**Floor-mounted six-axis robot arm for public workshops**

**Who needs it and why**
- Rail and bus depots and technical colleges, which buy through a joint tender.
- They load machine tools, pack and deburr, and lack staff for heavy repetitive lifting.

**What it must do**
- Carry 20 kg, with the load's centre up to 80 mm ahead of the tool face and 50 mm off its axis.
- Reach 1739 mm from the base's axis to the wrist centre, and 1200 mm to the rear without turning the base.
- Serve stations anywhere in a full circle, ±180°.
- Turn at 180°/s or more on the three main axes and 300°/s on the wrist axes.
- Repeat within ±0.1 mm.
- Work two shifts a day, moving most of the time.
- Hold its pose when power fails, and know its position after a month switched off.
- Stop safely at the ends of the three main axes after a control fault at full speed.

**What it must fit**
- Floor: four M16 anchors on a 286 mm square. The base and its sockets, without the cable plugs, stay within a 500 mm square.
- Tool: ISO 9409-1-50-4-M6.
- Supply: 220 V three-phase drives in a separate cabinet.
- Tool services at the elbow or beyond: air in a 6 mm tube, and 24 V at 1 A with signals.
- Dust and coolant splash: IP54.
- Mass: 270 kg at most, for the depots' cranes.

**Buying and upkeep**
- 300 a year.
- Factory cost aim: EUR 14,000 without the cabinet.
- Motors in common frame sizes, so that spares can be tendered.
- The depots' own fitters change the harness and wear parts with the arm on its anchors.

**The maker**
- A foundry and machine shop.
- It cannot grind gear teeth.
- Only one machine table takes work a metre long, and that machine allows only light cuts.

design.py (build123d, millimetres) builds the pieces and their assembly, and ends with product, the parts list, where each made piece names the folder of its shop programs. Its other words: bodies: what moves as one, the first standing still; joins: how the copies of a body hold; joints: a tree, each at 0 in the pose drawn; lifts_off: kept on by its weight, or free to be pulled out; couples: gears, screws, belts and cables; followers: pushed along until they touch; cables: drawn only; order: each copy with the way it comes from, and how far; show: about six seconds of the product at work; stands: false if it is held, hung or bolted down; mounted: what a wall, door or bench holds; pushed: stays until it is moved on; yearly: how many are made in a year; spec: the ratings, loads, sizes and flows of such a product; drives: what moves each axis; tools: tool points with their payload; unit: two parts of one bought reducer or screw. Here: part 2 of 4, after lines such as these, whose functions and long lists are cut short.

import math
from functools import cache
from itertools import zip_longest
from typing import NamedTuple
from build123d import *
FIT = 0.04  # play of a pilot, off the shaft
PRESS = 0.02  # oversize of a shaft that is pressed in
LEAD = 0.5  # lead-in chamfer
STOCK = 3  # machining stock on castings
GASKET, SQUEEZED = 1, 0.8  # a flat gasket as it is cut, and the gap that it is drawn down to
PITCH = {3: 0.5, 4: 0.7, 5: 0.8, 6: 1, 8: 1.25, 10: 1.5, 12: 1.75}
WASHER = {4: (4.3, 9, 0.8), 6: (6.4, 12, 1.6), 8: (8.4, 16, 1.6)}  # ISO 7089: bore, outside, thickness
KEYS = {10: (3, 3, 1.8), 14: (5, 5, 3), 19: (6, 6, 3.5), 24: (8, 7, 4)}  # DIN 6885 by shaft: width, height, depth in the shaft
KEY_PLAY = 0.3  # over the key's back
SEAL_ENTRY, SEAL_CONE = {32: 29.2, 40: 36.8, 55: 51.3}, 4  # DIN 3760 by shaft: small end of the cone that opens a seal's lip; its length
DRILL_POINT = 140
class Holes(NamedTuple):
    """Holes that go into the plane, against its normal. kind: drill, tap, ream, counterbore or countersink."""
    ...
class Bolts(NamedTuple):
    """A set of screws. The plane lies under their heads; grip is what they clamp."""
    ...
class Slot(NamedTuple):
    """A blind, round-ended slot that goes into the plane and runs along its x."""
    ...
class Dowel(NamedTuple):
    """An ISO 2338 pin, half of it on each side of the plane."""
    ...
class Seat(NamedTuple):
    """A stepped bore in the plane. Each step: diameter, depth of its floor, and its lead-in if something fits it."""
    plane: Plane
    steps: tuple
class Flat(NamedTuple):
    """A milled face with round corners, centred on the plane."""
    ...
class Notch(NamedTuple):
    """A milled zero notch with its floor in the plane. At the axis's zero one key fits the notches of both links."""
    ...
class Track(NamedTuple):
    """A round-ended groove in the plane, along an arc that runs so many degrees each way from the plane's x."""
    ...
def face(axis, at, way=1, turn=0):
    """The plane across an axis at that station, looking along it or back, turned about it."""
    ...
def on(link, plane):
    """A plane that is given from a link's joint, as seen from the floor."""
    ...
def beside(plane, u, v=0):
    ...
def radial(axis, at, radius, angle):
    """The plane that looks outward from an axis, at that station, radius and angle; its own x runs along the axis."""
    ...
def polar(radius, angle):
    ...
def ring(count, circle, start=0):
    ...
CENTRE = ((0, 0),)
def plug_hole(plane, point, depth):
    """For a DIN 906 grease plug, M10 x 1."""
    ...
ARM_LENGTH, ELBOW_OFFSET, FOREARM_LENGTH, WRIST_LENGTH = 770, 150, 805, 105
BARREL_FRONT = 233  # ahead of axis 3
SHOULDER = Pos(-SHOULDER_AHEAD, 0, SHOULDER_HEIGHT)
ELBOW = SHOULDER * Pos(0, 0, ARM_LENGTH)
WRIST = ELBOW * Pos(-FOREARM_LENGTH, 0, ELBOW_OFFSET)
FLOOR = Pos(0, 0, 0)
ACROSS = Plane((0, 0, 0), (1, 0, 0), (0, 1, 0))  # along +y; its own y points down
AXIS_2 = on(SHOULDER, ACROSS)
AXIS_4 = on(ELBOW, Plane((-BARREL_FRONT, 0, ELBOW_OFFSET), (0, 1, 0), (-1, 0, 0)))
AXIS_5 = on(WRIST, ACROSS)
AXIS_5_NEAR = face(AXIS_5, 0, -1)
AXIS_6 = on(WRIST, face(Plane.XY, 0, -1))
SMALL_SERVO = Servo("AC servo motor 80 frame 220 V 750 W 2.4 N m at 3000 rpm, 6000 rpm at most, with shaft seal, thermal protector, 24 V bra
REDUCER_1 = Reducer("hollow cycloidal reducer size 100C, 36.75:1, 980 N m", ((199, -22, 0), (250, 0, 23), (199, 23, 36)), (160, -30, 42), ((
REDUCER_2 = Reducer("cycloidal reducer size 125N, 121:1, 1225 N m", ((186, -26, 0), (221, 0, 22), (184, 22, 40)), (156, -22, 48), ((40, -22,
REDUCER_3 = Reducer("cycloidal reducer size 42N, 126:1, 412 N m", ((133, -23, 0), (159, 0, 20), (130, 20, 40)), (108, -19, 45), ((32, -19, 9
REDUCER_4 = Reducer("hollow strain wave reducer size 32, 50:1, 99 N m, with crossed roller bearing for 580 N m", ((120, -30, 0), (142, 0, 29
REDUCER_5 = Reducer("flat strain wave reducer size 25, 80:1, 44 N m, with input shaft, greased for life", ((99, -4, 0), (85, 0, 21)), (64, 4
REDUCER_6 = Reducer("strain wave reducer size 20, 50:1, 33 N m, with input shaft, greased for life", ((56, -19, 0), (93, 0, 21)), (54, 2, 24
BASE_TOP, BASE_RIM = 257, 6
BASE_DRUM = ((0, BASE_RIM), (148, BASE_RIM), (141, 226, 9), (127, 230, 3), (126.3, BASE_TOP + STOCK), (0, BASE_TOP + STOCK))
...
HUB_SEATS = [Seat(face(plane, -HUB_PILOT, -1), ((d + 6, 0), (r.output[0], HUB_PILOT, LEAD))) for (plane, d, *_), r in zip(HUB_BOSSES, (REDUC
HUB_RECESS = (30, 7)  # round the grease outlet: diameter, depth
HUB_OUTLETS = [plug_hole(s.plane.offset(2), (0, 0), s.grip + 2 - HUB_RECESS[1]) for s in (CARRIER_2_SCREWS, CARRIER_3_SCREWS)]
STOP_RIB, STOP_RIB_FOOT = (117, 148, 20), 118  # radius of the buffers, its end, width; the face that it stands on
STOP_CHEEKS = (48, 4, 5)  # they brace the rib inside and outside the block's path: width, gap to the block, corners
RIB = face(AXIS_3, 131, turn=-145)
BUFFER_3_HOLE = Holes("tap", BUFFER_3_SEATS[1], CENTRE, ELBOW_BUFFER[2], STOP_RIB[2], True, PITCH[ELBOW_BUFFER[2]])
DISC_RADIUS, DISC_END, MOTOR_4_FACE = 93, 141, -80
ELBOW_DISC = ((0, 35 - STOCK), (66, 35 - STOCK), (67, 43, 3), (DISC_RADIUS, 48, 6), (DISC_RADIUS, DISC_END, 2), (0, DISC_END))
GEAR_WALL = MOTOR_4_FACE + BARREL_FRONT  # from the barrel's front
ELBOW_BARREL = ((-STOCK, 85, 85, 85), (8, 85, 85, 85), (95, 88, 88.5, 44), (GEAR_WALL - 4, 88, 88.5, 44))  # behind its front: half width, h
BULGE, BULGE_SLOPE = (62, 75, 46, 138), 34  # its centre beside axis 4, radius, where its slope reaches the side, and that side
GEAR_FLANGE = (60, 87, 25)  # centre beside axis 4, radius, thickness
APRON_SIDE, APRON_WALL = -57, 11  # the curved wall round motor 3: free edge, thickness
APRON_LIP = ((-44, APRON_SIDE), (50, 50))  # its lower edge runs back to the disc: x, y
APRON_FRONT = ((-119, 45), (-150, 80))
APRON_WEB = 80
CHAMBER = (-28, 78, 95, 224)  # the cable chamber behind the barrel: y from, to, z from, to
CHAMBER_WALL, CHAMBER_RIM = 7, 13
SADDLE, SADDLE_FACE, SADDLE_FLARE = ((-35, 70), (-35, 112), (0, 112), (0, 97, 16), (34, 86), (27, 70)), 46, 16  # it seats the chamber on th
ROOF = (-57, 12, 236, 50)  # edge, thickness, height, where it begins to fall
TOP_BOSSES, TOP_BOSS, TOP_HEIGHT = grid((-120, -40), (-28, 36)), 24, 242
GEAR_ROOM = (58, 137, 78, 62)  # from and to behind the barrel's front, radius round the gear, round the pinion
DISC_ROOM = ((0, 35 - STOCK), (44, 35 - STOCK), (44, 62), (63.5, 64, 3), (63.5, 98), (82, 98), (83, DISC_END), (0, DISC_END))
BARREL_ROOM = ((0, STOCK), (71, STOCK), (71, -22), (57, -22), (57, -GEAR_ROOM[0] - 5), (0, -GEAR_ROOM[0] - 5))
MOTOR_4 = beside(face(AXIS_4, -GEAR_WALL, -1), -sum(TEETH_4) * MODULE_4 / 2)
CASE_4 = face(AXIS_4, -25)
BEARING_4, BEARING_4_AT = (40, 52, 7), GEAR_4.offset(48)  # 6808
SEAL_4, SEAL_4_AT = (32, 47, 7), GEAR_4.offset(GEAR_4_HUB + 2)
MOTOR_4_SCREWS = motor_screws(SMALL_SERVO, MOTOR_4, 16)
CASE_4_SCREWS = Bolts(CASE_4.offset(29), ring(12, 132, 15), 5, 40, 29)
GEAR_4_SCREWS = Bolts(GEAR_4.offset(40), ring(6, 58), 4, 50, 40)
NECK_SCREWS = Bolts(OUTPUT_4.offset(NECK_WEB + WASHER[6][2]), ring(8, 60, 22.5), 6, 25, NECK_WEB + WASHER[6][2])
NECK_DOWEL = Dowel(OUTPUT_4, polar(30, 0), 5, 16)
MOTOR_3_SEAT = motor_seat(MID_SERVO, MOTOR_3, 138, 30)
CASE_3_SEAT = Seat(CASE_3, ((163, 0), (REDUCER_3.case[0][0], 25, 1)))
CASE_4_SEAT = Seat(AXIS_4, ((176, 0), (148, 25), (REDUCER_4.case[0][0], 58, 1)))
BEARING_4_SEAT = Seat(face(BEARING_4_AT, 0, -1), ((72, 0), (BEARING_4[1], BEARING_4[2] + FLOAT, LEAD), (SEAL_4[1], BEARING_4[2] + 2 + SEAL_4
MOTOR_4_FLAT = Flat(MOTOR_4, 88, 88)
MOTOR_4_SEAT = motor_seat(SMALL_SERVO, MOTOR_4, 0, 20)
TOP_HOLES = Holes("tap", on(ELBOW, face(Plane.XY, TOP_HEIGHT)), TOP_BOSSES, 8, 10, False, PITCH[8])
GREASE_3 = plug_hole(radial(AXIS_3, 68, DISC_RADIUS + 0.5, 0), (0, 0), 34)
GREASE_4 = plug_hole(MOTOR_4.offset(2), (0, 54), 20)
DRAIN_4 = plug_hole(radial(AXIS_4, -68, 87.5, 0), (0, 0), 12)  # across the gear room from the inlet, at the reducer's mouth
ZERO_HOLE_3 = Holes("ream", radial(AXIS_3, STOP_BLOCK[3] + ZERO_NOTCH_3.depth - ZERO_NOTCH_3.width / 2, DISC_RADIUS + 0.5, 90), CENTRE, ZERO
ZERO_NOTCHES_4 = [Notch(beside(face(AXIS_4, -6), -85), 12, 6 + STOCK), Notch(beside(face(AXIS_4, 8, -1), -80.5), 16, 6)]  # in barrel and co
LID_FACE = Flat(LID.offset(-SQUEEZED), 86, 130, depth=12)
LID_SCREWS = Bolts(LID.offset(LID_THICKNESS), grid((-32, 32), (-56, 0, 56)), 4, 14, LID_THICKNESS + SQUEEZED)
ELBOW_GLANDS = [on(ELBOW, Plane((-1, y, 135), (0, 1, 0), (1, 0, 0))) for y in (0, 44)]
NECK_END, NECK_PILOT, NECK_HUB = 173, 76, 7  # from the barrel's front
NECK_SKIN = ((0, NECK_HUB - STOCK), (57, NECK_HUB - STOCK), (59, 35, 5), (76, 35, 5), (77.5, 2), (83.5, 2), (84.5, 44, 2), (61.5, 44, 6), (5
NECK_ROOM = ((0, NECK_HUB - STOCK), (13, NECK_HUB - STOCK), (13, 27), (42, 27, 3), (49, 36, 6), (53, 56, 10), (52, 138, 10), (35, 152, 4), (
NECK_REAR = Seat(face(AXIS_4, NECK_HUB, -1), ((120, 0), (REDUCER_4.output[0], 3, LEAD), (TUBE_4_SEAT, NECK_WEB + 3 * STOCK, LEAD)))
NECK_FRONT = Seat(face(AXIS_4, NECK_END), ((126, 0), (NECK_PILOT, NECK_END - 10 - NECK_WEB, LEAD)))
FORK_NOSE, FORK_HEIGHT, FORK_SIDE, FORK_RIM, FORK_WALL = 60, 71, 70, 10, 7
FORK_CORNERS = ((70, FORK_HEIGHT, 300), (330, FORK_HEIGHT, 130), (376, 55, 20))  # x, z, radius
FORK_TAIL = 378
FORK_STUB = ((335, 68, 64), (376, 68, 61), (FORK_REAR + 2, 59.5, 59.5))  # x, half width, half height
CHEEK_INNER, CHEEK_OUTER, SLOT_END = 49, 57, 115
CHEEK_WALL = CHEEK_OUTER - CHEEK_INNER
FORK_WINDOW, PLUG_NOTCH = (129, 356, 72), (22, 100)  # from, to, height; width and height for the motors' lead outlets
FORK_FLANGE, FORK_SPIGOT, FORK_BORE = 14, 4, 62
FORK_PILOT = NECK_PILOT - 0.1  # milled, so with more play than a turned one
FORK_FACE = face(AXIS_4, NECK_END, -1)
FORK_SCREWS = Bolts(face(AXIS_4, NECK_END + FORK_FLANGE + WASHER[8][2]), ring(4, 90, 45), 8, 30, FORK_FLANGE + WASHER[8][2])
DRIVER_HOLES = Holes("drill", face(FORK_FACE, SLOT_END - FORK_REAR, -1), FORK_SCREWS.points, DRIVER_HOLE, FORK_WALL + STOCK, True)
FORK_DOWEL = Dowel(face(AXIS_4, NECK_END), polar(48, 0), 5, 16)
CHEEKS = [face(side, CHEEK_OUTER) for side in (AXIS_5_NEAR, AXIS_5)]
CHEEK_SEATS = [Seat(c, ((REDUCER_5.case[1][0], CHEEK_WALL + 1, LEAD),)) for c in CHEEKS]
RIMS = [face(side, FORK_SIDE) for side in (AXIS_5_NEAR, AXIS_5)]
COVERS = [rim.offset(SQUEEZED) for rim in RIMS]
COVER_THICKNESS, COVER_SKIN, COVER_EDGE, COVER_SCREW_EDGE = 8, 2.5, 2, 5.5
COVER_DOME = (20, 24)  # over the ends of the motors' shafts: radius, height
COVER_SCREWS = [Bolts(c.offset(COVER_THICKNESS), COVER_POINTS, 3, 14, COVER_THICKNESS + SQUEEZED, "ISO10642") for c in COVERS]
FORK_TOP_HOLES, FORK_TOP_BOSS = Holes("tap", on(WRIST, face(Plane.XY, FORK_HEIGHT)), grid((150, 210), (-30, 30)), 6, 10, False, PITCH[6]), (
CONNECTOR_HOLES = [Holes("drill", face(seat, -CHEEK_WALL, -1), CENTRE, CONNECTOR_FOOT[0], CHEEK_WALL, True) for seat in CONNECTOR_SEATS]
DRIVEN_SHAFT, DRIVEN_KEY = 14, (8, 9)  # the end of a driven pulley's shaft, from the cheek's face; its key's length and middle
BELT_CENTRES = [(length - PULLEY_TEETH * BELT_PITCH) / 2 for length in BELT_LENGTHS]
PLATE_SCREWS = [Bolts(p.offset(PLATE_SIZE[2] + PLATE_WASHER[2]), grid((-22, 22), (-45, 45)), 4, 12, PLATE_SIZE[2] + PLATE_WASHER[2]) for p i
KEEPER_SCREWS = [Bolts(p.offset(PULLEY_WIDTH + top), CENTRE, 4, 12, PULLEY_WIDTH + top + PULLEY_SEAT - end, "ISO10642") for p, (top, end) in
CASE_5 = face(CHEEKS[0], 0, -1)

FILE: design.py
OUTPUT_5 = CASE_5.offset(REDUCER_5.output[2])
CHEEK_SCREWS = [Bolts(c.offset(4), ring(12, 93, 15), 3, 12, 4) for c in CHEEKS]  # each run of a belt passes between two heads
WRIST_WEB = 7
WRIST_SCREWS = Bolts(OUTPUT_5.offset(WRIST_WEB + WASHER[4][2]), ring(8, 48, 22.5), 4, 14, WRIST_WEB + WASHER[4][2])
WRIST_DOWEL = Dowel(OUTPUT_5, polar(24, 0), 4, 10)
WRIST_DOWEL_HOLE = WRIST_DOWEL.hole(1)._replace(depth=WRIST_WEB - 0.8)  # drilled through but reamed short, so that the pin can't walk into the gears
TRUNNION = face(AXIS_5, 35)
SHAFT_BEARING, SHAFT_BEARINGS_AT = (15, 28, 7), (30, 54.5)  # 6902
SEAL_6, SEAL_6_FLOOR = (18, 26, 4), 14.5  # between those bearings, it keeps the mitre gears' grease off the belt
SEAL_5, SEAL_5_AT = (40, 52, 5), CHEEKS[1].offset(-12)
TRUNNION_SHAPE = ((14, -4, 0.3), (29 - FIT / 2, -4, LEAD), (29 - FIT / 2, 0), (38.5, 0, LEAD), (38.5, 5, LEAD), (20 + PRESS / 4, 5), (20 + PRESS / 4, 26 - SEAL_CONE), (SEAL_ENTRY[SEAL_5[0]] / 2, 26), (14, 26, 0.3), (14, 19.5), (SEAL_6[1] / 2, 19.5, 0.3), (SEAL_6[1] / 2, SEAL_6_FLOOR), (12.5, SEAL_6_FLOOR), (12.5, 2), (14, 2))
TRUNNION_SCREWS = Bolts(TRUNNION.offset(5), ring(6, 68), 4, 12, 5)
BEARING_5_AT = CHEEKS[1].offset(-BEARING_4[2])  # a second 6808
CAP_PILOT, CAP_FLANGE = (REDUCER_5.case[1][0] - FIT) / 2, REDUCER_5.case[0][0] / 2
CAP_SHAPE = ((26, -12, 0.3), (CAP_PILOT, -12, LEAD), (CAP_PILOT, 0), (CAP_FLANGE, 0, 0.3), (CAP_FLANGE, 4, 0.3), (24, 4, 0.3), (24, 0), (26, 0))
MITRE_TEETH, MITRE_MODULE, MITRE_FACE, MITRE_BACK, MITRE_FRONT, MITRE_BORE = 24, 1.5, 7, 30, 16, 10
MITRE_SPIRAL = 35  # degrees; the pair runs at up to 11 m/s, in a room that is filled with grease
MITRE_KEY = (10, 23.5)  # length, middle
MITRE_WASHER = (4.3, 12, 1.6)  # DIN 7349
MITRES = [AXIS_5, face(AXIS_6, 0, turn=180 / MITRE_TEETH)]
MITRE_SCREWS = [Bolts(face(m, MITRE_FRONT - MITRE_WASHER[2], -1), CENTRE, 4, 10, MITRE_WASHER[2] + 1) for m in MITRES]
SHAFT_END = CHEEK_OUTER + DRIVEN_SHAFT
SHAFT_SHAPE = ((0, MITRE_FRONT + 1), (5 - FIT / 4, MITRE_FRONT + 1, 0.3), (5 - FIT / 4, 30.2), (7.5 + PRESS / 4, 30.2, 0.3), (7.5 + PRESS / 4, 37), (SEAL_6[0] / 2, 37, LEAD), (SEAL_6[0] / 2, 54.5), (7.5 + PRESS / 4, 54.5), (7.5 + PRESS / 4, 61.3), (7 - FIT / 4, 61.3), (7 - FIT / 4, SHAFT_END, 0.3), (0, SHAFT_END))

# ---------------------------------------------------------------- wrist

WRIST_RADIUS, WRIST_SIDE, NOSE_RADIUS, NOSE_END = 56, 46, 52, 62
SHIM_SIZE = (112, 93, 5)  # across, between its flats, thickness
SHIM = face(AXIS_6, NOSE_END)
CASE_6 = face(AXIS_6, NOSE_END + SHIM_SIZE[2], turn=180 / MITRE_TEETH)
OUTPUT_6 = face(AXIS_6, NOSE_END + SHIM_SIZE[2] + REDUCER_6.output[2])
CASE_6_SCREWS = Bolts(SHIM.offset(SHIM_SIZE[2] + 15), ring(8, 78, 22.5), 5, 30, SHIM_SIZE[2] + 15)
WRIST_SEATS = [Seat(face(AXIS_5_NEAR, WRIST_SIDE), ((87, 13), (REDUCER_5.output[0], 16, LEAD))), Seat(face(AXIS_5, WRIST_SIDE), ((87, 11), (58, WRIST_SIDE + 23, LEAD)))]
WRIST_FLATS = [Flat(beside(seat.plane, 0, 4 * way), 120, 128) for seat, way in zip(WRIST_SEATS, (-1, 1))]
WRIST_ROOMS = (((0, -20), (26, -20), (44, -17, 6), (44, 20, 6), (26, 23), (26, 38), (40.5, 38, 3), (40.5, WRIST_SIDE + 2), (0, WRIST_SIDE + 2)), ((0, -WRIST_SIDE - 2), (40.5, -WRIST_SIDE - 2), (40.5, -36, 3), (0, -36)))
NOSE_ROOM = ((0, -NOSE_END - 2), (25, -NOSE_END - 2), (25, -42), (22, -39), (22, -12), (0, -12))
NOSE_SEAT = Seat(SHIM, ((110, 0), (REDUCER_6.case[0][0], 16, LEAD)))
WRIST_GREASE = [plug_hole(radial(AXIS_5, 0, WRIST_RADIUS + 0.3, angle), (0, 0), 14) for angle in (180, 0)]  # inlet and outlet of the mitre gears' room
ZERO_NOTCHES_5 = [Notch(radial(AXIS_5, -54, FORK_NOSE - 3, -90), 16, 5), Notch(beside(face(AXIS_5_NEAR, WRIST_SIDE - 6, turn=90), WRIST_RADIUS), 10, 6)]  # in cheek and wrist
FLANGE_DIAMETER, FLANGE_THICKNESS = 93, WRIST_LENGTH - NOSE_END - SHIM_SIZE[2] - REDUCER_6.output[2]
# The tool's side follows ISO 9409-1-50-4-M6
FLANGE_SHAPE = ((0, 0), (27 + FIT / 2, 0), (27 + FIT / 2, -2, 0.3), (FLANGE_DIAMETER / 2, -2, LEAD), (FLANGE_DIAMETER / 2, FLANGE_THICKNESS, 1), (15.75, FLANGE_THICKNESS, LEAD), (15.75, FLANGE_THICKNESS - 6), (0, FLANGE_THICKNESS - 6))
TOOL_FACE = OUTPUT_6.offset(FLANGE_THICKNESS)
TOOL_HOLES = Holes("tap", TOOL_FACE, ring(4, 50, 45), 6, 9, False, PITCH[6])
TOOL_DOWEL = Holes("ream", TOOL_FACE, (polar(25, 0),), 6, 7)
FLANGE_SCREWS = Bolts(OUTPUT_6.offset(9), ring(8, 44, 22.5), 4, 16, 9)
FLANGE_DOWEL = Dowel(OUTPUT_6, polar(21, 180), 4, 10)
ZERO_HOLE_6 = Holes("ream", TOOL_FACE, (polar(39, 0),), 4, FLANGE_THICKNESS + 2, True)  # a pin goes through it into the reducer's case
ZERO_SEAT_6 = ZERO_HOLE_6._replace(plane=OUTPUT_6.offset(REDUCER_6.case[-1][2] - REDUCER_6.output[2]), depth=6, through=False)


# ---------------------------------------------------------------- ways to build


def outline(corners):
    """A face through the corners; a third number rounds that corner."""
    with BuildSketch() as sketch:
        with BuildLine():
            Polyline(*[c[:2] for c in corners], close=True)
        make_face()
        for x, y, radius in (c for c in corners if len(c) > 2):
            fillet(sketch.vertices().sort_by_distance((x, y, 0))[0], radius)
    return sketch.sketch


def chamfered(corners):
    """The corners of a turned shape; a third number chamfers that corner."""
    points = []
    for before, here, after in zip(corners[-1:] + corners[:-1], corners, corners[1:] + corners[:1]):
        for other in (before, after) if len(here) > 2 else (here,):
            share = here[2] / math.dist(here[:2], other[:2]) if len(here) > 2 else 0
            points.append((here[0] + (other[0] - here[0]) * share, here[1] + (other[1] - here[1]) * share))
    return tuple(points)


def revolved(corners, plane=Plane.XY):
    """The corners (radius, station) turned about the plane's normal."""
    with BuildPart() as part:
        with BuildSketch(Plane(plane.origin, plane.x_dir, -plane.y_dir)):
            add(outline(corners))
        revolve(axis=Axis(plane.origin, plane.z_dir))
    return part.part


def stepped(steps, lead=0):
    """The corners of a solid round of steps (diameter, from, to), chamfered at both ends."""
    corners = [(d / 2, z) for d, *ends in steps for z in ends]
    if lead:
        corners[0], corners[-1] = (*corners[0], lead), (*corners[-1], lead)
    return chamfered(((0, steps[0][1]), *corners, (0, steps[-1][2])))


def within(place, plane):
    """The plane as seen from a piece that stands at place."""
    return Plane((place if isinstance(place, Location) else place.location).inverse() * plane.location)


def hole_shape(holes):
    radius, (drill, deep) = holes.d / 2, holes.drilled
    if holes.kind == "countersink":
        return (0, 0), (radius, 0), (radius - holes.depth, -holes.depth), (0, -holes.depth)
    corners = [(0, 0), (radius, 0), (radius, -holes.depth)]
    if holes.through or holes.kind == "counterbore":
        return *corners, (0, -holes.depth)
    if drill != holes.d:
        corners += [(drill / 2, -holes.depth), (drill / 2, -deep)]
    return *corners, (0, -deep - drill / 2 / math.tan(math.radians(DRILL_POINT / 2)))


def seat_shape(seat):
    corners, top = [(0, STOCK + 1)], STOCK + 1
    for d, depth, *lead in seat.steps:
        edge = min(top, 0)
        mouth = [(d / 2 + lead[0], top)] * (top > 0) + [(d / 2 + lead[0], edge), (d / 2, edge - lead[0])] if lead else [(d / 2, top)]
        corners += [*mouth, (d / 2, -depth)]
        top = -depth
    return *corners, (0, top)


def arc_slot(radius, half, width):
    """A round-ended strip along an arc, so many degrees each way from +x."""
    with BuildSketch() as sketch:
        SlotArc(Edge.make_circle(radius, start_angle=-half, end_angle=half), width)
    return sketch.sketch


def machine(place, *features):
    """Cuts holes, seats, flats, notches, slots and tracks from the part that is being built, which stands at place."""
    for feature in features:
        plane = within(place, feature.plane)
        if isinstance(feature, Flat):
            with BuildPart() as cutter:
                with BuildSketch(plane):
                    RectangleRounded(feature.width, feature.height, feature.radius)
                extrude(amount=feature.depth)
            add(cutter.part, mode=Mode.SUBTRACT)
        elif isinstance(feature, Notch):
            with BuildPart() as cutter:
                with BuildSketch(plane):
                    SlotOverall(feature.length, feature.width)
                extrude(amount=feature.depth + 1)
            add(cutter.part, mode=Mode.SUBTRACT)
        elif isinstance(feature, Slot):
            with BuildPart() as cutter:
                with BuildSketch(plane):
                    SlotOverall(feature.length, feature.width)
                extrude(amount=-feature.depth)
            add(cutter.part, mode=Mode.SUBTRACT)
        elif isinstance(feature, Track):
            add(prism(arc_slot(feature.radius, feature.half, feature.width), plane, -feature.depth), mode=Mode.SUBTRACT)
        elif isinstance(feature, Seat):
            add(revolved(seat_shape(feature), plane), mode=Mode.SUBTRACT)
        else:
            cutter = revolved(hole_shape(feature))
            add([plane.location * Pos(*p) * cutter for p in feature.points], mode=Mode.SUBTRACT)


def side_view(y):
    """A plane at y whose own x and y are the product's x and z; it looks to -y."""
    return Plane.XZ.offset(-y)


def prism(sketch, plane, amount, taper=0, both=False):
    with BuildPart() as part:
        with BuildSketch(plane):
            add(sketch)
        extrude(amount=amount, taper=taper, both=both)
    return part.part


def oblong(u0, u1, v0, v1, radius):
    return outline([(u, v, radius) if radius else (u, v) for u, v in ((u0, v0), (u1, v0), (u1, v1), (u0, v1))])


def pear(first, second):
    """The face round two circles, each (centre, radius)."""
    (a, ra), (b, rb) = first, second
    way = math.degrees(math.atan2(b[1] - a[1], b[0] - a[0]))
    half = math.degrees(math.acos((ra - rb) / math.dist(a, b)))
    rim = lambda centre, radius, angle: Vector(*centre) + Vector(*polar(radius, way + angle))
    with BuildSketch() as sketch:
        with BuildLine():
            ThreePointArc(rim(a, ra, half), rim(a, ra, 180), rim(a, ra, -half))
            Line(rim(a, ra, -half), rim(b, rb, -half))
            ThreePointArc(rim(b, rb, -half), rim(b, rb, 0), rim(b, rb, half))
            Line(rim(b, rb, half), rim(a, ra, half))
        make_face()
    return sketch.sketch


def blended(solid, addition, radius, where=lambda middle: True):
    """The two as one, with a fillet where they meet."""
    with BuildPart() as part:
        add(solid)
        add(addition)
        fillet([e for e in new_edges(solid, addition, combined=part.part) if where(e.center())], radius)
    return part.part


# ---------------------------------------------------------------- base


@cache
def base_skin():
    with BuildPart() as feet:
        with BuildSketch(face(Plane.XY, BASE_RIM)):
            with PolarLocations(0, 4):
                add(outline(((FOOT_FROM, FOOT_FROM), (FOOT_TO, FOOT_FROM, 7), (FOOT_TO, FOOT_TO, FOOT_CORNER), (FOOT_FROM, FOOT_TO, 7))))
        extrude(amount=FOOT_LEDGE[-1][1], taper=2, both=True)
        add(revolved(FOOT_LEDGE), mode=Mode.INTERSECT)
        fillet([e for e in feet.edges().filter_by_position(Axis.Z, FOOT_HEIGHT, FOOT_HEIGHT) if max(abs(e.center().X), abs(e.center().Y)) > FOOT_TO - 12 and e.center().length > 165], 2.5)
    with BuildPart() as box:
        lean = (BOX_TOP - BASE_RIM) * math.tan(math.radians(1))
        with BuildSketch(Plane.YZ):
            add(outline(((-BOX_WIDTH / 2, BASE_RIM), (BOX_WIDTH / 2, BASE_RIM), (BOX_WIDTH / 2 - lean, BOX_TOP, BOX_EDGE), (lean - BOX_WIDTH / 2, BOX_TOP, BOX_EDGE))))
        extrude(amount=BOX_REAR + STOCK)
    with BuildPart() as ledges:
        end, out, height = BOX_LEDGE
        with BuildSketch(face(Plane.XY, FOOT_HEIGHT - 1)):
            add(oblong(90, end, -BOX_WIDTH / 2 - out, BOX_WIDTH / 2 + out, 6))
        extrude(amount=height - FOOT_HEIGHT, taper=3)
        fillet(ledges.faces().sort_by(Axis.Z)[-1].edges(), 4)
    with BuildPart() as part:
        add(blended(revolved(BASE_DRUM), box.part, BLEND, lambda middle: middle.Z > BASE_RIM + 1))
        end, width, depth, rib = BOX_POCKET
        for v0, v1 in ((rib / 2, rib / 2 + width), (-rib / 2 - width, -rib / 2)):
            add(prism(oblong(50, end, v0, v1, 5), face(Plane.XY, BOX_TOP + BLEND), -depth - BLEND, 5) - revolved(BASE_DRUM), mode=Mode.SUBTRACT)
        add(feet.part)
        add(ledges.part)
        start, end, across, top = ZERO_POST
        add(prism(oblong(start, end, -across / 2, across / 2, 12), face(Plane.XY, top), BOX_TOP - depth - 1 - top, -1.5))
    return part.part


@cache
def base_room():
    with BuildPart() as part:
        add(revolved(BASE_ROOM))
        with BuildSketch(Plane.YZ), Locations((0, BOX_MIDDLE)):
            RectangleRounded(*BOX_OPENING, 14)
        extrude(amount=BOX_REAR + STOCK)
    return part.part


def make_base():
    with BuildPart() as part:
        add(base_skin())
        add(base_room(), mode=Mode.SUBTRACT)
        machine(FLOOR, *BASE_SOLES, ANCHORS, FLOOR_DOWELS, BOTTOM_SEAT, BOTTOM_SCREWS.tapped)
        machine(FLOOR, BASE_SEAT, CARRIER_1_SCREWS.clear, CARRIER_1_SCREWS.sunk(2), CARRIER_1_DOWEL.slot(-1), TUBE_1_SCREWS.tapped)
        machine(FLOOR, EARTH_SEATS, *[s.tapped for s in EARTH_SCREWS[:2]])
        machine(FLOOR, STOP_GROOVE, STOP_POCKET, ZERO_SEAT_1, DRAIN_1_ACROSS, DRAIN_1_DOWN, DRAIN_1)
        machine(FLOOR, BASE_REAR, PANEL_SCREWS.tapped)
    return part.part


def slider_blank():
    return arc_slot(STOP_POCKET.radius, SLIDER_HALF, SLIDER_WIDTH)


def make_stop_slider():
    with BuildPart() as part:
        extrude(slider_blank(), STOP_POCKET.depth)
    return part.part


def dog_finger():
    width, length, _ = DOG_FINGER
    return oblong(STOP_GROOVE.radius - width / 2, STOP_GROOVE.radius + width / 2, -length / 2, length / 2, 2)


DOG_HOLES = (DOG_SCREWS.clear._replace(depth=DOG_FLOOR), DOG_SCREWS.sunk(DOG_PLATE[3] - DOG_FLOOR))


def make_stop_dog():
    with BuildPart() as part:
        extrude(arc_slot(*DOG_PLATE[:3]), DOG_PLATE[3], dir=(0, 0, 1))
        extrude(dog_finger(), DOG_PLATE[3] + DOG_FINGER[2], dir=(0, 0, 1))
        machine(DOG, *DOG_HOLES)
    return part.part


# ---------------------------------------------------------------- turret


def hood_outline(x0, x1, width, front):
    return outline(((x0, -width / 2, front), (x1, -width / 2, 8), (x1, width / 2, 8), (x0, width / 2, front)))

@cache
def turret_skin():
    shoulder = lambda y: on(SHOULDER, side_view(y))
    with BuildPart() as gusset:
        with BuildSketch(shoulder(GUSSET_WIDTH / 2)):
            with BuildLine():
                Spline(*GUSSET)
                Polyline(GUSSET[-1], (GUSSET_REAR, GUSSET[-1][1]), (GUSSET_REAR, 0), GUSSET[0])
            make_face()
        extrude(amount=GUSSET_WIDTH)
        fillet(gusset.edges().filter_by(GeomType.BSPLINE) + gusset.edges().filter_by(Axis.Z), GUSSET_EDGE)
    with BuildPart() as pad:
        side, thickness, corner = MOTOR_PAD
        with BuildSketch(MOTOR_1.offset(STOCK)):
            RectangleRounded(side, side, corner)
        extrude(amount=-thickness - STOCK)
        width, radius, bottom = PINION_BOSS
        with BuildSketch(face(Plane.XY, MOTOR_1_HEIGHT - thickness)) as boss:
            Circle(radius)
            add(oblong(-width / 2, width / 2, -2 * radius, side / 2 - MOTOR_1_OFFSET - 2, 0), mode=Mode.INTERSECT)
            fillet(boss.vertices(), 4)
        extrude(amount=bottom + thickness - MOTOR_1_HEIGHT)
    with BuildPart() as part:
        add(blended(blended(revolved(TURRET_SKIRT), gusset.part, BLEND), revolved(SHOULDER_RING, face(AXIS_2, 0, turn=-90)), BLEND))
        add(revolved(((0, CUP_RIM - 30), (125, CUP_RIM - 30), (125, CUP_RIM), (0, CUP_RIM)), AXIS_2), mode=Mode.SUBTRACT)
        add(revolved(TURRET_DOME))
        add(pad.part)
        length, height, out, middle, _ = SIDE_PAD
        for holes in SIDE_PAD_HOLES:
            with BuildSketch(holes.plane):
                RectangleRounded(length, height, 7)
            extrude(amount=-22)
        add(prism(outline(REAR_LUG), face(Plane.XY, SKIRT_BOTTOM), REAR_LUG_HEIGHT - SKIRT_BOTTOM))
        add(prism(hood_outline(*HOOD_PAD), HOOD.offset(STOCK - 1 - SQUEEZED), -3 * STOCK))
        width, end, radius = RING_LUG
        add(prism(oblong(-width / 2, width / 2, 90, radius, 3), shoulder(30), 30 - end))
        tip, ear_face, half, _ = RING_EAR
        ear = (polar(112, 90 + STOP_ANGLE - half), (*polar(tip, 90 + STOP_ANGLE), 22), polar(112, 90 + STOP_ANGLE + half))
        add(prism(outline(ear), shoulder(RING_END), RING_END - ear_face))
        add(prism(outline(BUTTRESS), shoulder(BUTTRESS_TO), BUTTRESS_TO - BUTTRESS_FROM))
        outside = BUFFER_MIDDLE + BUFFER[0] / 2
        add(prism(oblong(*FRONT_LUG, 3), shoulder(outside), outside - GUSSET_WIDTH / 2 + BLEND))
        x0, x1, z0, z1 = REAR_POST
        add(prism(oblong(x0, x1, BUTTRESS_FROM, outside, 8), on(SHOULDER, face(Plane.XY, z0)), z1 - z0))
        add(revolved(((0, -GREASE_BOSS[1]), (GREASE_BOSS[0] / 2 + 1, -GREASE_BOSS[1]), (GREASE_BOSS[0] / 2, 0, 2), (0, 0)), GREASE_2.plane))
    return part.part


@cache
def turret_room():
    with BuildPart() as part:
        add(revolved(TURRET_ROOM))
        add(revolved(PINION_ROOM, MOTOR_1))
        add(revolved(SHOULDER_ROOM, AXIS_2))
        width, height, depth, middle = GUSSET_POCKET
        add(prism(oblong(-width / 2, width / 2, middle - height / 2, middle + height / 2, 8), on(SHOULDER, Plane.YZ.offset(GUSSET_REAR)), -depth))
    return part.part


def make_turret():
    with BuildPart() as part:
        add(turret_skin())
        add(turret_room(), mode=Mode.SUBTRACT)
        machine(FLOOR, CASE_1_SEAT, BEARING_1_SEAT, CASE_1_SCREWS.tapped, DOG_SCREWS.tapped, ZERO_HOLE_1)
        machine(FLOOR, MOTOR_1_FACE, MOTOR_1_SEAT, MOTOR_1_SCREWS.tapped, GREASE_1)
        machine(FLOOR, HOOD_SEAT, HOOD_SCREWS.tapped, *[s.tapped for s in EARTH_SCREWS[2:4]])
        machine(FLOOR, CASE_2_SEAT, CASE_2_SCREWS.tapped, *BUFFER_2_HOLES, ZERO_HOLE_2)
        machine(FLOOR, MOTOR_2_SEAT, MOTOR_2_SCREWS.tapped, GREASE_2, *SIDE_PAD_HOLES)
    return part.part


# ---------------------------------------------------------------- lower arm


def arm_outline(inset, y):
    """The arm's bowed outline at y, so far inside the line where the mould parts."""
    hub, head, up = ARM_HUB - inset, ARM_HEAD - inset, Vector(0, 0, 1)
    edges = [Edge.make_three_point_arc((-hub, y, 0), (0, y, -hub), (hub, y, 0)), Edge.make_three_point_arc((head, y, ARM_LENGTH), (0, y, ARM_LENGTH + head), (-head, y, ARM_LENGTH))]
    for rows, way in (ARM_REAR, 1), (ARM_FRONT, -1):
        points = [Vector(way * hub, y, 0), *[Vector(x - way * inset, y, z) for x, z in rows], Vector(way * head, y, ARM_LENGTH)]
        edges.append(Edge.make_spline(points, [up, up], parameters=[p.Z for p in points], scale=False))
    return Wire([edges[0], edges[2], edges[1], edges[3]])


def arm_depth(inner, outer):
    """What lies between two curves (y, z), right across the arm."""
    with BuildPart() as part:
        with BuildSketch(Plane.YZ.offset(-160)):
            with BuildLine():
                Spline(*inner)
                Spline(*outer)
                Line(inner[0], outer[0])
                Line(inner[-1], outer[-1])
            make_face()
        extrude(amount=320)
    return part.part


@cache
def arm_skin():
    slope = math.tan(math.radians(ARM_DRAFT))
    with BuildPart() as part:
        add(Solid.make_loft([arm_outline(abs(y - ARM_PARTING) * slope, y) for y in (90, ARM_PARTING, 285)], ruled=True))
        add(arm_depth(ARM_INNER, ARM_OUTER), mode=Mode.INTERSECT)
        fillet([e for e in part.edges() if e.bounding_box().min.Y > ARM_PARTING + 5], ARM_EDGE)
        with BuildSketch(side_view(140)), Locations(polar(STOP_RADIUS, 90 + STOP_ANGLE)):
            Circle(STOP_BOSS / 2 + 1.5)
        extrude(amount=140 - STOP_END, taper=1.5)
        fillet(part.edges().group_by(Axis.Y)[0], 2)
        inner, outer, half, block_face = STOP_BLOCK
        with BuildSketch(beside(side_view(150), 0, ARM_LENGTH)) as block:
            Circle(outer)
            Circle(inner, mode=Mode.SUBTRACT)
            add(outline(((0, 0), polar(2 * outer, -90 - half), polar(2 * outer, -90 + half))), mode=Mode.INTERSECT)
            fillet(block.vertices(), 4)
        extrude(amount=150 - block_face, taper=2)
        add(revolved(((0, 0), (ZERO_BOSS[0] / 2, 0), (ZERO_BOSS[0] / 2 + 1, -12), (0, -12)), within(SHOULDER, ZERO_SEAT_2.plane)))
        for plane, d, wall, foot in HUB_BOSSES:
            add(revolved(((0, -HUB_PILOT - STOCK), (d / 2, -HUB_PILOT - STOCK), (d / 2 + 0.5, wall - 1, 5), (d / 2 + foot, wall + 4), (0, wall + 4)), within(SHOULDER, plane)))
            across, deep = HUB_RECESS
            add(revolved(((0, -HUB_PILOT - STOCK), (across / 2 + 1, -HUB_PILOT - STOCK), (across / 2, deep, 3), (0, deep)), within(SHOULDER, plane)), mode=Mode.SUBTRACT)
    return part.part


def arm_prints(length):
    """The openings through which the core is held, out to so far beyond the skin."""
    with BuildPart() as part:
        for opening, y, end in zip(ARM_OPENINGS, (150, 185), (266, 258)):
            add(prism(pear(*opening), side_view(y), y - end - length, 1.5))
        with BuildSketch(side_view(ARM_PARTING)), Locations(*CORE_HOLES):
            Circle(CORE_HOLE / 2 + 1)
        extrude(amount=ARM_PARTING - 115 + length, taper=2)
    return part.part


@cache
def arm_room():
    with BuildPart() as part:
        add(Solid.make_loft([arm_outline(ARM_WALL + 1.5, y) for y in (90, 285)], ruled=True))
        inner = [(y + wall, z) for (y, z), wall in zip_longest(ARM_INNER, ARM_INNER_WALLS, fillvalue=ARM_WALL)]
        add(arm_depth(inner, [(y - ARM_WALL, z) for y, z in ARM_OUTER]), mode=Mode.INTERSECT)
        fillet([e for e in part.edges() if e.length > 150], ARM_EDGE - ARM_WALL + 1)
        for (plane, d, *_), wall in zip(HUB_BOSSES, (HUB_2, HUB_3)):
            add(revolved(((0, 0), (d / 2 + 14, 0), (d / 2 - 4, wall + 2), (0, wall + 2)), within(SHOULDER, plane)), mode=Mode.SUBTRACT)
        add(arm_prints(5))
        floor, hollow = STOP_END + ARM_WALL + 2, STOP_BOSS / 2 - ARM_WALL - 2
        add(revolved(((0, floor), (hollow - 1, floor, 6), (hollow + 1, ARM_PARTING), (0, ARM_PARTING)), beside(ACROSS, *polar(STOP_RADIUS, -90 - STOP_ANGLE))))
        for seats in *[s.tapped for s in CLAMP_SCREWS], ARM_EARTH_SEAT:
            with BuildPart(mode=Mode.SUBTRACT):
                with BuildSketch(within(SHOULDER, seats.plane)), Locations(*seats.points):
                    Circle(CLAMP_POSTS / 2)
                extrude(amount=-100)
    return part.part


def make_lower_arm():
    with BuildPart() as part:
        add(arm_skin())
        add(arm_room(), mode=Mode.SUBTRACT)
        machine(SHOULDER, *HUB_SEATS, *HUB_OUTLETS, CARRIER_2_DOWEL.slot(1), CARRIER_3_DOWEL.slot(1))
        for screws in CARRIER_2_SCREWS, CARRIER_3_SCREWS:
            machine(SHOULDER, screws.clear, screws.sunk(2))
        machine(SHOULDER, *[s.tapped for s in CLAMP_SCREWS], ARM_EARTH_SEAT, EARTH_SCREWS[4].tapped)
        machine(SHOULDER, ZERO_SEAT_2, ZERO_NOTCH_3)
    return part.part


# ---------------------------------------------------------------- elbow housing


def barrel_plane(behind):
    """Across the barrel, so far behind its front, looking back; its own x is the product's y."""
    return within(ELBOW, face(AXIS_4, -behind, -1))


@cache
def elbow_skin():
    y0, y1, z0, z1 = CHAMBER
    with BuildPart() as bulge:
        centre, radius, knee, side = BULGE
        with BuildSketch(barrel_plane(GEAR_WALL - 8)):
            SlotCenterPoint((-centre / 2, 0), (0, 0), 2 * radius)
        extrude(amount=-2 * GEAR_WALL)
        split(bisect_by=Plane((knee - BARREL_FRONT, -side, 0), (0, 0, 1), (*polar(1, BULGE_SLOPE), 0)))
        fillet(bulge.faces().filter_by(GeomType.PLANE).sort_by(Axis.X)[0].edges(), BLEND)
        split(bisect_by=barrel_plane(2))
    with BuildPart() as flange:
        centre, radius, thickness = GEAR_FLANGE
        with BuildSketch(barrel_plane(GEAR_WALL + 2)):
            SlotCenterPoint((-centre / 2, 0), (0, 0), 2 * radius)
        extrude(amount=-thickness - 2)
        fillet(flange.faces().sort_by(Axis.X)[0].edges(), 3)
    with BuildPart() as apron:
        knee, inner = polar(DISC_RADIUS, 195), DISC_RADIUS - APRON_WALL
        with BuildSketch(side_view(APRON_WEB)):
            with BuildLine():
                ThreePointArc(polar(DISC_RADIUS, 310), polar(DISC_RADIUS, 250), knee)
                Spline(knee, *APRON_FRONT, tangents=(polar(1, 105), polar(1, 140)))
                Polyline(APRON_FRONT[-1], (-inner, APRON_FRONT[-1][1]), (-inner, 0))
                ThreePointArc((-inner, 0), polar(inner, 250), polar(inner, 310))
                Line(polar(inner, 310), polar(DISC_RADIUS, 310))
            make_face()
        extrude(amount=APRON_WEB - APRON_SIDE)
        lip, root = APRON_LIP
        add(prism(outline(((lip[0], lip[1] - 5), lip, root, (100, root[1]), (100, lip[1] - 5))), Plane.XY, -100), mode=Mode.SUBTRACT)
    with BuildPart() as rib:
        (_, end, width), (across, gap, corner) = STOP_RIB, STOP_CHEEKS
        top = within(ELBOW, face(RIB, DISC_END - RIB.origin.Y))
        add(prism(oblong(DISC_RADIUS - 20, end, -across / 2, across / 2, corner), top, APRON_WEB - 12 - DISC_END))
        with BuildSketch(top) as path:
            Circle(STOP_BLOCK[1] + gap)
            Circle(STOP_BLOCK[0] - gap, mode=Mode.SUBTRACT)
            Rectangle(2 * end, width, mode=Mode.SUBTRACT)
            fillet(path.vertices(), corner)
        extrude(amount=STOP_RIB_FOOT - DISC_END, mode=Mode.SUBTRACT)
    with BuildPart() as saddle:
        add(prism(outline(SADDLE), side_view(y1), y1 - SADDLE_FACE))
        with BuildSketch(Plane.YZ), Locations((SADDLE_FACE - SADDLE_FLARE, z0 - SADDLE_FLARE)):
            Rectangle(SADDLE_FLARE + 1, SADDLE_FLARE + 1, align=Align.MIN)
            Circle(SADDLE_FLARE, mode=Mode.SUBTRACT)
        extrude(amount=SADDLE[0][0])
    with BuildPart() as part:
        for behind, half_width, half_height, corner in ELBOW_BARREL:
            with BuildSketch(barrel_plane(behind)):
                RectangleRounded(2 * half_width, 2 * half_height, corner - 0.5)
        loft(ruled=True)
        add(bulge.part)
        add(flange.part)
        add(revolved(ELBOW_DISC, ACROSS))
        add(apron.part)
        add(prism(outline(((-88, 0), (-140, 110), (-2, 110), (-2, 0))), side_view(APRON_WEB - 2), 16))
        add(saddle.part)
        edge, thickness, top, fall = ROOF
        add(prism(outline(((edge, top, 3), (fall, top, 40), (y1 + STOCK, z1), (y1 + STOCK, z0), (y0, z0, 12), (y0, top - thickness, 10), (edge, top - thickness, 3))), Plane.YZ, MOTOR_4_FACE - 6))
        add(rib.part)
        with BuildSketch(face(Plane.XY, TOP_HEIGHT)), Locations(*TOP_BOSSES):
            Circle(TOP_BOSS / 2)
        extrude(amount=-16)
    return part.part


@cache
def elbow_room():
    y0, y1, z0, z1 = CHAMBER
    front, rear, round_gear, round_pinion = GEAR_ROOM
    with BuildPart() as gears:
        with BuildSketch(barrel_plane(front)):
            add(pear(((0, 0), round_gear), ((-BULGE[0], 0), round_pinion)))
        extrude(amount=rear - front)
        fillet(gears.edges().filter_by(Axis.X, reverse=True), 6)
        add(revolved(((0, -STOCK), (34, -STOCK), (38, 30), (0, 30)), within(ELBOW, BEARING_4_AT)), mode=Mode.SUBTRACT)
    with BuildPart() as part:
        add(gears.part)
        add(revolved(BARREL_ROOM, within(ELBOW, AXIS_4)))
        add(revolved(DISC_ROOM, ACROSS))
        add(revolved(stepped(((SEAL_4[0] + 5, -STOCK - 2, 55),)), within(ELBOW, BEARING_4_AT)))
        add(revolved(stepped(((SMALL_SERVO.pilot[0] - 2 * STOCK, -25, 2),)), within(ELBOW, MOTOR_4)))
        add(prism(oblong(MOTOR_4_FACE + 2, -CHAMBER_WALL - 1, z0 + CHAMBER_WALL, z1 - 3, 8), side_view(y1 - 14), y1 - 14 - y0 - CHAMBER_WALL))
        add(prism(oblong(MOTOR_4_FACE + CHAMBER_RIM + 2, -CHAMBER_RIM, z0 + CHAMBER_RIM, z1 - CHAMBER_RIM - 1, 8), side_view(y1 + STOCK), 20))
    return part.part


def gland_holes(plane, gland, wall, spot):
    """The spot face and the thread of a cable gland."""
    return Holes("counterbore", plane.offset(spot), CENTRE, round(gland[2] * 1.18), spot), Holes("tap", plane, CENTRE, gland[0], wall, True, GLAND_PITCH)


ELBOW_PORTS = [gland_holes(plane, CABLE_GLAND, CHAMBER_WALL + 1, 1) for plane in ELBOW_GLANDS]


def make_elbow_housing():
    with BuildPart() as part:
        add(elbow_skin())
        add(elbow_room(), mode=Mode.SUBTRACT)
        machine(ELBOW, CASE_3_SEAT, CASE_3_SCREWS.tapped, BUFFER_3_HOLE, ZERO_HOLE_3, LID_FACE, LID_SCREWS.tapped)
        machine(ELBOW, MOTOR_3_SEAT, MOTOR_3_SCREWS.tapped, GREASE_3)
        machine(ELBOW, CASE_4_SEAT, BEARING_4_SEAT, CASE_4_SCREWS.tapped, ZERO_NOTCHES_4[0])
        machine(ELBOW, MOTOR_4_FLAT, MOTOR_4_SEAT, MOTOR_4_SCREWS.tapped, GREASE_4, DRAIN_4)
        for port in ELBOW_PORTS:
            machine(ELBOW, *port)
        machine(ELBOW, TOP_HOLES)
    return part.part


# ---------------------------------------------------------------- forearm and wrist castings


def make_neck():
    with BuildPart() as part:
        add(revolved(NECK_SKIN))
        add(revolved(NECK_ROOM), mode=Mode.SUBTRACT)
        machine(AXIS_4, NECK_REAR, NECK_SCREWS.clear, NECK_DOWEL.hole(1), ZERO_NOTCHES_4[1])
        machine(AXIS_4, NECK_FRONT, FORK_SCREWS.tapped, FORK_DOWEL.hole(-1))
    return part.part


@cache
def fork_outline(inset=0):
    """The fork and its covers from the side."""
    x, z, _ = FORK_CORNERS[0]
    touch = math.degrees(math.atan2(z, x) + math.acos(FORK_NOSE / math.hypot(x, z)))
    corners = [*FORK_CORNERS, (FORK_TAIL, 0, 400), *[(x, -z, radius) for x, z, radius in FORK_CORNERS[::-1]]]
    with BuildSketch() as sketch:
        with BuildLine():
            ThreePointArc(polar(FORK_NOSE, -touch), (-FORK_NOSE, 0), polar(FORK_NOSE, touch))
            Polyline(polar(FORK_NOSE, touch), *[c[:2] for c in corners], polar(FORK_NOSE, -touch))
        make_face()
        for x, z, radius in corners:
            fillet(sketch.vertices().sort_by_distance((x, z, 0))[0], radius)
        if inset:
            offset(amount=-inset)
    return sketch.sketch


@cache
def fork_skin():
    with BuildPart() as stub:
        for x, half_width, half_height in FORK_STUB:
            with BuildSketch(Plane.YZ.offset(x)):
                Ellipse(half_width, half_height)
        loft(ruled=True)
    with BuildPart() as part:
        with BuildSketch(Plane.XZ):
            add(fork_outline())
        extrude(amount=FORK_SIDE + 2, both=True)
        add(stub.part)
        add(revolved(stepped(((NECK_PILOT + 4, 0, FORK_SPIGOT + 2),)), within(WRIST, FORK_FACE)))
        add(prism(oblong(-2 * FORK_NOSE, SLOT_END + 2, -CHEEK_INNER - 1.5, CHEEK_INNER + 1.5, 8), face(Plane.XY, FORK_HEIGHT + 1), -FORK_HEIGHT - 1, 1.2), mode=Mode.SUBTRACT)
        add(prism(oblong(-2 * FORK_NOSE, SLOT_END + 2, -CHEEK_INNER - 1.5, CHEEK_INNER + 1.5, 8), face(Plane.XY, -FORK_HEIGHT - 1), FORK_HEIGHT + 1, 1.2), mode=Mode.SUBTRACT)
    return part.part


@cache
def fork_room():
    with BuildPart() as cavity:
        with BuildSketch(Plane.XZ):
            add(fork_outline(FORK_WALL))
            add(oblong(-100, SLOT_END + FORK_WALL + 1, -100, 100, 0), mode=Mode.SUBTRACT)
        extrude(amount=CHEEK_INNER, both=True)
        fillet(cavity.edges(), 4)
        across, deep = FORK_TOP_BOSS
        boss = revolved(((0, 0), (across / 2 + 1, 0), (across / 2, -deep, 3), (0, -deep)))
        add([Pos(*p, FORK_HEIGHT) * boss for p in FORK_TOP_HOLES.points], mode=Mode.SUBTRACT)
    with BuildPart() as part:
        add(cavity.part)
        add(revolved(stepped(((108, -60, -FORK_FLANGE), (FORK_BORE, -FORK_FLANGE, FORK_SPIGOT + 2))), within(WRIST, FORK_FACE)))
        add(prism(oblong(*FORK_WINDOW[:2], -FORK_WINDOW[2] / 2, FORK_WINDOW[2] / 2, 6), Plane.XZ, FORK_SIDE, both=True))
        with BuildSketch(Plane.XZ), Locations(*[(x, PLUG_NOTCH[1] / 4) for x in BELT_CENTRES]):
            RectangleRounded(PLUG_NOTCH[0], PLUG_NOTCH[1] / 2, 3)
        extrude(amount=FORK_SIDE, both=True)
        for cheek in CHEEKS:
            add(prism(fork_outline(FORK_RIM + 2), within(WRIST, cheek).offset(2), FORK_SIDE - CHEEK_OUTER))
    return part.part


def make_fork():
    with BuildPart() as part:
        add(fork_skin())
        add(fork_room(), mode=Mode.SUBTRACT)
        for cheek, rim, seat, *screws in zip(CHEEKS, RIMS, CHEEK_SEATS, CHEEK_SCREWS, PLATE_SCREWS, COVER_SCREWS):
            add(prism(fork_outline(-1), within(WRIST, rim), STOCK), mode=Mode.SUBTRACT)
            add(prism(fork_outline(FORK_RIM), within(WRIST, cheek), FORK_SIDE - CHEEK_OUTER), mode=Mode.SUBTRACT)
            machine(WRIST, seat, *[s.tapped_through(CHEEK_WALL) for s in screws[:2]], screws[2].tapped)
        spigot = FORK_PILOT / 2
        add(revolved(chamfered(((70, 0), (70, 8), (0, 8), (0, FORK_SPIGOT), (spigot, FORK_SPIGOT, LEAD), (spigot, 0))), within(WRIST, FORK_FACE)), mode=Mode.SUBTRACT)
        machine(WRIST, FORK_SCREWS.clear, FORK_DOWEL.hole(1), FORK_TOP_HOLES, ZERO_NOTCHES_5[0], *CONNECTOR_HOLES, DRIVER_HOLES)
    return part.part


def cover_dome(inset=0):
    """Both sides have the same cover, so its dome spans the places of both motors."""
    radius, height = COVER_DOME
    return prism(pear(*[((x, 0), radius - inset) for x in BELT_CENTRES]), Plane.XY, height - inset)


def make_side_cover():
    with BuildPart() as part:
        with BuildSketch():
            add(fork_outline())
        extrude(amount=COVER_THICKNESS)
        fillet(part.faces().sort_by(Axis.Z)[-1].edges(), COVER_EDGE)
        add(cover_dome())
        fillet(part.faces().sort_by(Axis.Z)[-1].edges(), COVER_EDGE)
        with BuildSketch():
            add(fork_outline(FORK_RIM))
        extrude(amount=COVER_THICKNESS - COVER_SKIN, mode=Mode.SUBTRACT)
        add(cover_dome(COVER_SKIN), mode=Mode.SUBTRACT)
        machine(COVERS[0], COVER_SCREWS[0].clear, COVER_SCREWS[0].countersunk)
    return part.part


@cache
def wrist_skin():
    barrel = revolved(stepped(((2 * WRIST_RADIUS, -WRIST_SIDE - 2, WRIST_SIDE + 2),)), face(ACROSS, 0, turn=-90))
    with BuildPart() as nose:
        with BuildSketch():
            Circle(NOSE_RADIUS)
            Rectangle(2 * WRIST_RADIUS, 2 * WRIST_SIDE + 4, mode=Mode.INTERSECT)
        extrude(amount=-NOSE_END - 2)
    return blended(barrel, nose.part, 8, lambda middle: abs(middle.Y) < WRIST_SIDE - 6)

@cache
def wrist_room():
    with BuildPart() as part:
        add([revolved(room, ACROSS) for room in WRIST_ROOMS])
        add(revolved(NOSE_ROOM))
    return part.part


def make_wrist_body():
    with BuildPart() as part:
        add(wrist_skin())
        add(wrist_room(), mode=Mode.SUBTRACT)
        machine(WRIST, *WRIST_FLATS, *WRIST_SEATS, WRIST_SCREWS.clear, WRIST_DOWEL_HOLE, TRUNNION_SCREWS.tapped)
        machine(WRIST, NOSE_SEAT, CASE_6_SCREWS.tapped, *WRIST_GREASE, ZERO_NOTCHES_5[1])
    return part.part


@cache
def hood_skin():
    with BuildPart() as part:
        x0, x1, width, height = HOOD_BOX
        with BuildSketch():
            add(oblong(x0, x1, -width / 2, width / 2, 10))
        extrude(amount=height + 2, taper=1)
        x0, x1, width, height = HOOD_FLANGE
        add(prism(hood_outline(x0, x1, width, HOOD_PAD[3] - 2), face(Plane.XY, -2), height + 2, 2))
    return part.part


@cache
def hood_room():
    with BuildPart() as part:
        x0, x1, width, height = HOOD_BOX
        with BuildSketch(face(Plane.XY, -2)):
            add(oblong(x0 + HOOD_WALL + 2, x1 - HOOD_WALL - 4, HOOD_WALL - width / 2, width / 2 - HOOD_WALL, 7))
        extrude(amount=height + 2 - HOOD_RIM, taper=1)
        fillet(part.faces().sort_by(Axis.Z)[-1].edges(), 2)
        with BuildSketch(within(HOOD, HOOD_TOP.offset(2))):
            RectangleRounded(*HOOD_OPENING)
        extrude(amount=-HOOD_RIM - 4)
    return part.part


HOOD_SOLE = Flat(face(beside(HOOD, (HOOD_FLANGE[0] + HOOD_FLANGE[1]) / 2), 0, -1), HOOD_FLANGE[1] - HOOD_FLANGE[0] + 10, HOOD_FLANGE[2] + 10)
HOOD_BRIM = Flat(HOOD_TOP, HOOD_LID_SIZE[0] + 10, HOOD_LID_SIZE[1] + 10)
HOOD_PORTS = [gland_holes(HOOD_CONDUIT, CONDUIT_GLAND, 8, 4), gland_holes(HOOD_GLANDS[1], CABLE_GLAND, 8, 2)]


def make_cable_hood():
    with BuildPart() as part:
        add(hood_skin())
        add(hood_room(), mode=Mode.SUBTRACT)
        machine(HOOD, HOOD_SOLE, HOOD_SCREWS.clear, HOOD_BRIM, HOOD_LID_SCREWS.tapped)
        for port in HOOD_PORTS:
            machine(HOOD, *port)
    return part.part


# ---------------------------------------------------------------- servos


def servo_section(servo):
    half = servo.frame / 2
    with BuildSketch() as sketch:
        RectangleRounded(servo.frame, servo.frame, servo.notch / 3)
        with PolarLocations(0, 4):
            add(oblong(half - servo.notch, servo.frame, half - servo.notch, servo.frame, servo.notch / 2), mode=Mode.SUBTRACT)
    return sketch.sketch


def servo_inside(servo, play):
    """Shaft, magnets, brake disc and code disc; with play, the room that they turn in."""
    stator, brake, encoder = servo.ends
    journal, gap = servo.shaft[0] + 6 + play / 10, 2 * play
    magnets, disc, code = [round(servo.frame * share) + gap for share in (0.5, 0.6, 0.35)]
    stations = (-servo.shaft[2], 16 - play, stator - 16 + play, stator + 5 - play, stator + 10 + play, brake + 6 - play, brake + 8 + play)
    return tuple(zip((journal, magnets, journal, disc, 10 + gap, code), stations, stations[1:]))


def servo_plug(servo):
    middle, length, width, height, socket, end = servo.plug
    with BuildPart() as part:
        with BuildSketch(Plane.YZ.offset(servo.frame / 2 - 2)), Locations((0, middle)):
            RectangleRounded(width, length, 3)
        extrude(amount=height - servo.frame / 2 + 2)
        if socket:
            with BuildSketch(Plane.YZ.offset(height)), Locations((0, middle)):
                Circle(socket / 2)
            extrude(amount=end - height)
            fillet(part.edges().sort_by(Axis.X)[-1], 1.5)
    return part.part


def servo_length(servo, start, end):
    """A length of a square servo's case, with the plug if that sits on it."""
    with BuildPart() as part:
        add(prism(servo_section(servo), face(Plane.XY, start), end - start))
        if start < servo.plug[0] < end:
            add(servo_plug(servo))
    return part.part


def make_stator(servo):
    with BuildPart() as part:
        with BuildSketch():
            RectangleRounded(servo.plate, servo.plate, servo.notch / 3 + servo.plate - servo.frame)
        extrude(amount=servo.flange)
        add(servo_length(servo, servo.flange, servo.ends[0]))
        add(revolved(stepped(((servo.pilot[0] - FIT, -servo.pilot[1], 0),))))
        add(revolved(stepped(servo_inside(servo, 0.5))), mode=Mode.SUBTRACT)
        machine(FLOOR, motor_screws(servo, Plane.XY, 0).clear)
    return part.part


def make_brake(servo):
    start, end, _ = servo.ends
    with BuildPart() as part:
        if servo.drums:
            add(revolved(((0, start), (servo.drums[0] / 2, start), (servo.drums[0] / 2, end, 2), (0, end))))
        else:
            add(servo_length(servo, start, end))
        add(revolved(stepped(servo_inside(servo, 0.5))), mode=Mode.SUBTRACT)
    return part.part


def make_encoder(servo):
    _, start, end = servo.ends
    with BuildPart() as part:
        if servo.drums:
            radius, waist = servo.drums[1] / 2, round(0.6 * start + 0.4 * end)
            add(revolved(((0, start), (radius - 2, start), (radius - 2, waist), (radius, waist), (radius, end, 2), (0, end))))
        else:
            add(servo_length(servo, start, end))
        add(revolved(stepped(servo_inside(servo, 0.5))), mode=Mode.SUBTRACT)
    return part.part


def key_plane(shaft, middle):
    """The floor of a keyseat on the +x side of a shaft along z."""
    return Plane((shaft / 2 - KEYS[shaft][2], 0, middle), (0, 0, 1), (1, 0, 0))


def key_shape(shaft, length, plane=Plane.XY):
    with BuildPart() as part:
        with BuildSketch(plane):
            SlotOverall(length, KEYS[shaft][0])
        extrude(amount=KEYS[shaft][1])
    return part.part


def keyway_end(shaft):
    return shaft / 2 + KEYS[shaft][1] - KEYS[shaft][2] + KEY_PLAY


def keyway(shaft, start, end):
    return prism(oblong(0, keyway_end(shaft), -KEYS[shaft][0] / 2, KEYS[shaft][0] / 2, 0), face(Plane.XY, start), end - start)


def shaft_thread(servo):
    _, length, _, thread = servo.shaft
    return Holes("tap", face(Plane.XY, -length, -1), CENTRE, thread, 2.5 * thread, False, PITCH[thread])


def make_rotor(servo):
    d, length, shoulder, _ = servo.shaft
    with BuildPart() as part:
        add(revolved(stepped(((d - FIT / 2, -length, -shoulder), *servo_inside(servo, 0)), LEAD)))
        add(key_shape(d, servo.key[0], key_plane(d, -servo.key[1])), mode=Mode.SUBTRACT)
        machine(FLOOR, shaft_thread(servo))
    return part.part


# ---------------------------------------------------------------- reducers


def reducer_bolts(reducer):
    """The holes in a reducer: where it stands, those of its case, of its output and of its input."""
    return {
        REDUCER_1: (CASE_1, [CASE_1_SCREWS.clear, DOG_SCREWS.clear], [CARRIER_1_SCREWS.tapped, CARRIER_1_DOWEL.hole(1), CARRIER_1_OUTLET], [GEAR_1_SCREWS.tapped_through(9)]),
        REDUCER_2: (CASE_2, [CASE_2_SCREWS.clear], [CARRIER_2_SCREWS.tapped, CARRIER_2_DOWEL.hole(-1)], []),
        REDUCER_3: (CASE_3, [CASE_3_SCREWS.clear], [CARRIER_3_SCREWS.tapped, CARRIER_3_DOWEL.hole(-1)], []),
        REDUCER_4: (CASE_4, [CASE_4_SCREWS.clear], [NECK_SCREWS.tapped, NECK_DOWEL.hole(-1)], [GEAR_4_SCREWS.tapped_through(12)]),
        REDUCER_5: (CASE_5, [CHEEK_SCREWS[0].clear], [WRIST_SCREWS.tapped, WRIST_DOWEL.hole(-1)], [KEEPER_SCREWS[1].tapped]),
        REDUCER_6: (CASE_6, [CASE_6_SCREWS.clear._replace(depth=15), CASE_6_SCREWS.sunk(6), ZERO_SEAT_6], [FLANGE_SCREWS.tapped, FLANGE_DOWEL.hole(-1)], [MITRE_SCREWS[1].tapped]),
    }[reducer]


def main_bearings(reducer):
    _, width, starts = reducer.bearing
    return [(start, start + width) for start in starts]


def seal_span(reducer):
    return reducer.case[-1][2] - reducer.seal, reducer.case[-1][2]


def make_reducer_case(reducer):
    place, holes, _, _ = reducer_bolts(reducer)
    back, front = reducer.case[0][1], reducer.case[-1][2]
    with BuildPart() as part:
        add(revolved(stepped([(d - FIT, *ends) for d, *ends in reducer.case], LEAD)))
        rooms = [(reducer.bearing[0], *span) for span in (*main_bearings(reducer), seal_span(reducer))]
        shut = reducer.output[1] - back > 6  # the back of the case carries the input shaft
        rooms += [(reducer.output[0] + 4, reducer.output[1] - 1 if shut else back, front), (reducer.drive[-1][0] + 0.05, back, front)]
        for room in rooms:
            add(revolved(stepped((room,))), mode=Mode.SUBTRACT)
        machine(place, *holes)
    return part.part


def make_reducer_output(reducer):
    place, _, holes, _ = reducer_bolts(reducer)
    d, start, end = reducer.output
    with BuildPart() as part:
        add(revolved(stepped(((d - FIT, start, end),), LEAD)))
        add(revolved(stepped([(d + 0.05, *ends) for d, *ends in reducer.bore])), mode=Mode.SUBTRACT)
        machine(place, *holes)
    return part.part


def make_reducer_input(reducer, key=None):
    """key: shaft, length and middle of the key on a solid input shaft."""
    place, _, _, holes = reducer_bolts(reducer)
    with BuildPart() as part:
        add(revolved(stepped(reducer.drive, 0.3)))
        for d, start, end in reducer.hollow:
            add(revolved(stepped(((d, start, end),))), mode=Mode.SUBTRACT)
            if d in KEYS:
                add(keyway(d, start, end), mode=Mode.SUBTRACT)
        if key:
            add(key_shape(*key[:2], key_plane(key[0], key[2])), mode=Mode.SUBTRACT)
        machine(place, *holes)
    return part.part


def make_ring(bore, outside, width):
    """A washer, or any plain ring that stands on z = 0."""
    with BuildPart() as part:
        with BuildSketch():
            Circle(outside / 2)
            Circle(bore / 2, mode=Mode.SUBTRACT)
        extrude(amount=width)
    return part.part


def make_main_bearing(reducer):
    outside, width, _ = reducer.bearing
    inner, outer = reducer.output[0] / 2, outside / 2
    race = (outer - inner) / 3
    return revolved(((inner, 0), (inner + race, 0), (inner + race, 1), (outer - race, 1), (outer - race, 0), (outer, 0), (outer, width), (outer - race, width), (outer - race, width - 1), (inner + race, width - 1), (inner + race, width), (inner, width)))


def make_lip_seal(bore, outside, width):
    inner, outer = bore / 2, outside / 2
    wall = (outer - inner) / 4
    return revolved(((inner, 1), (inner + wall, 1), (inner + wall, width - 1.5), (outer - wall, width - 1.5), (outer - wall, 0), (outer, 0), (outer, width), (inner, width)))
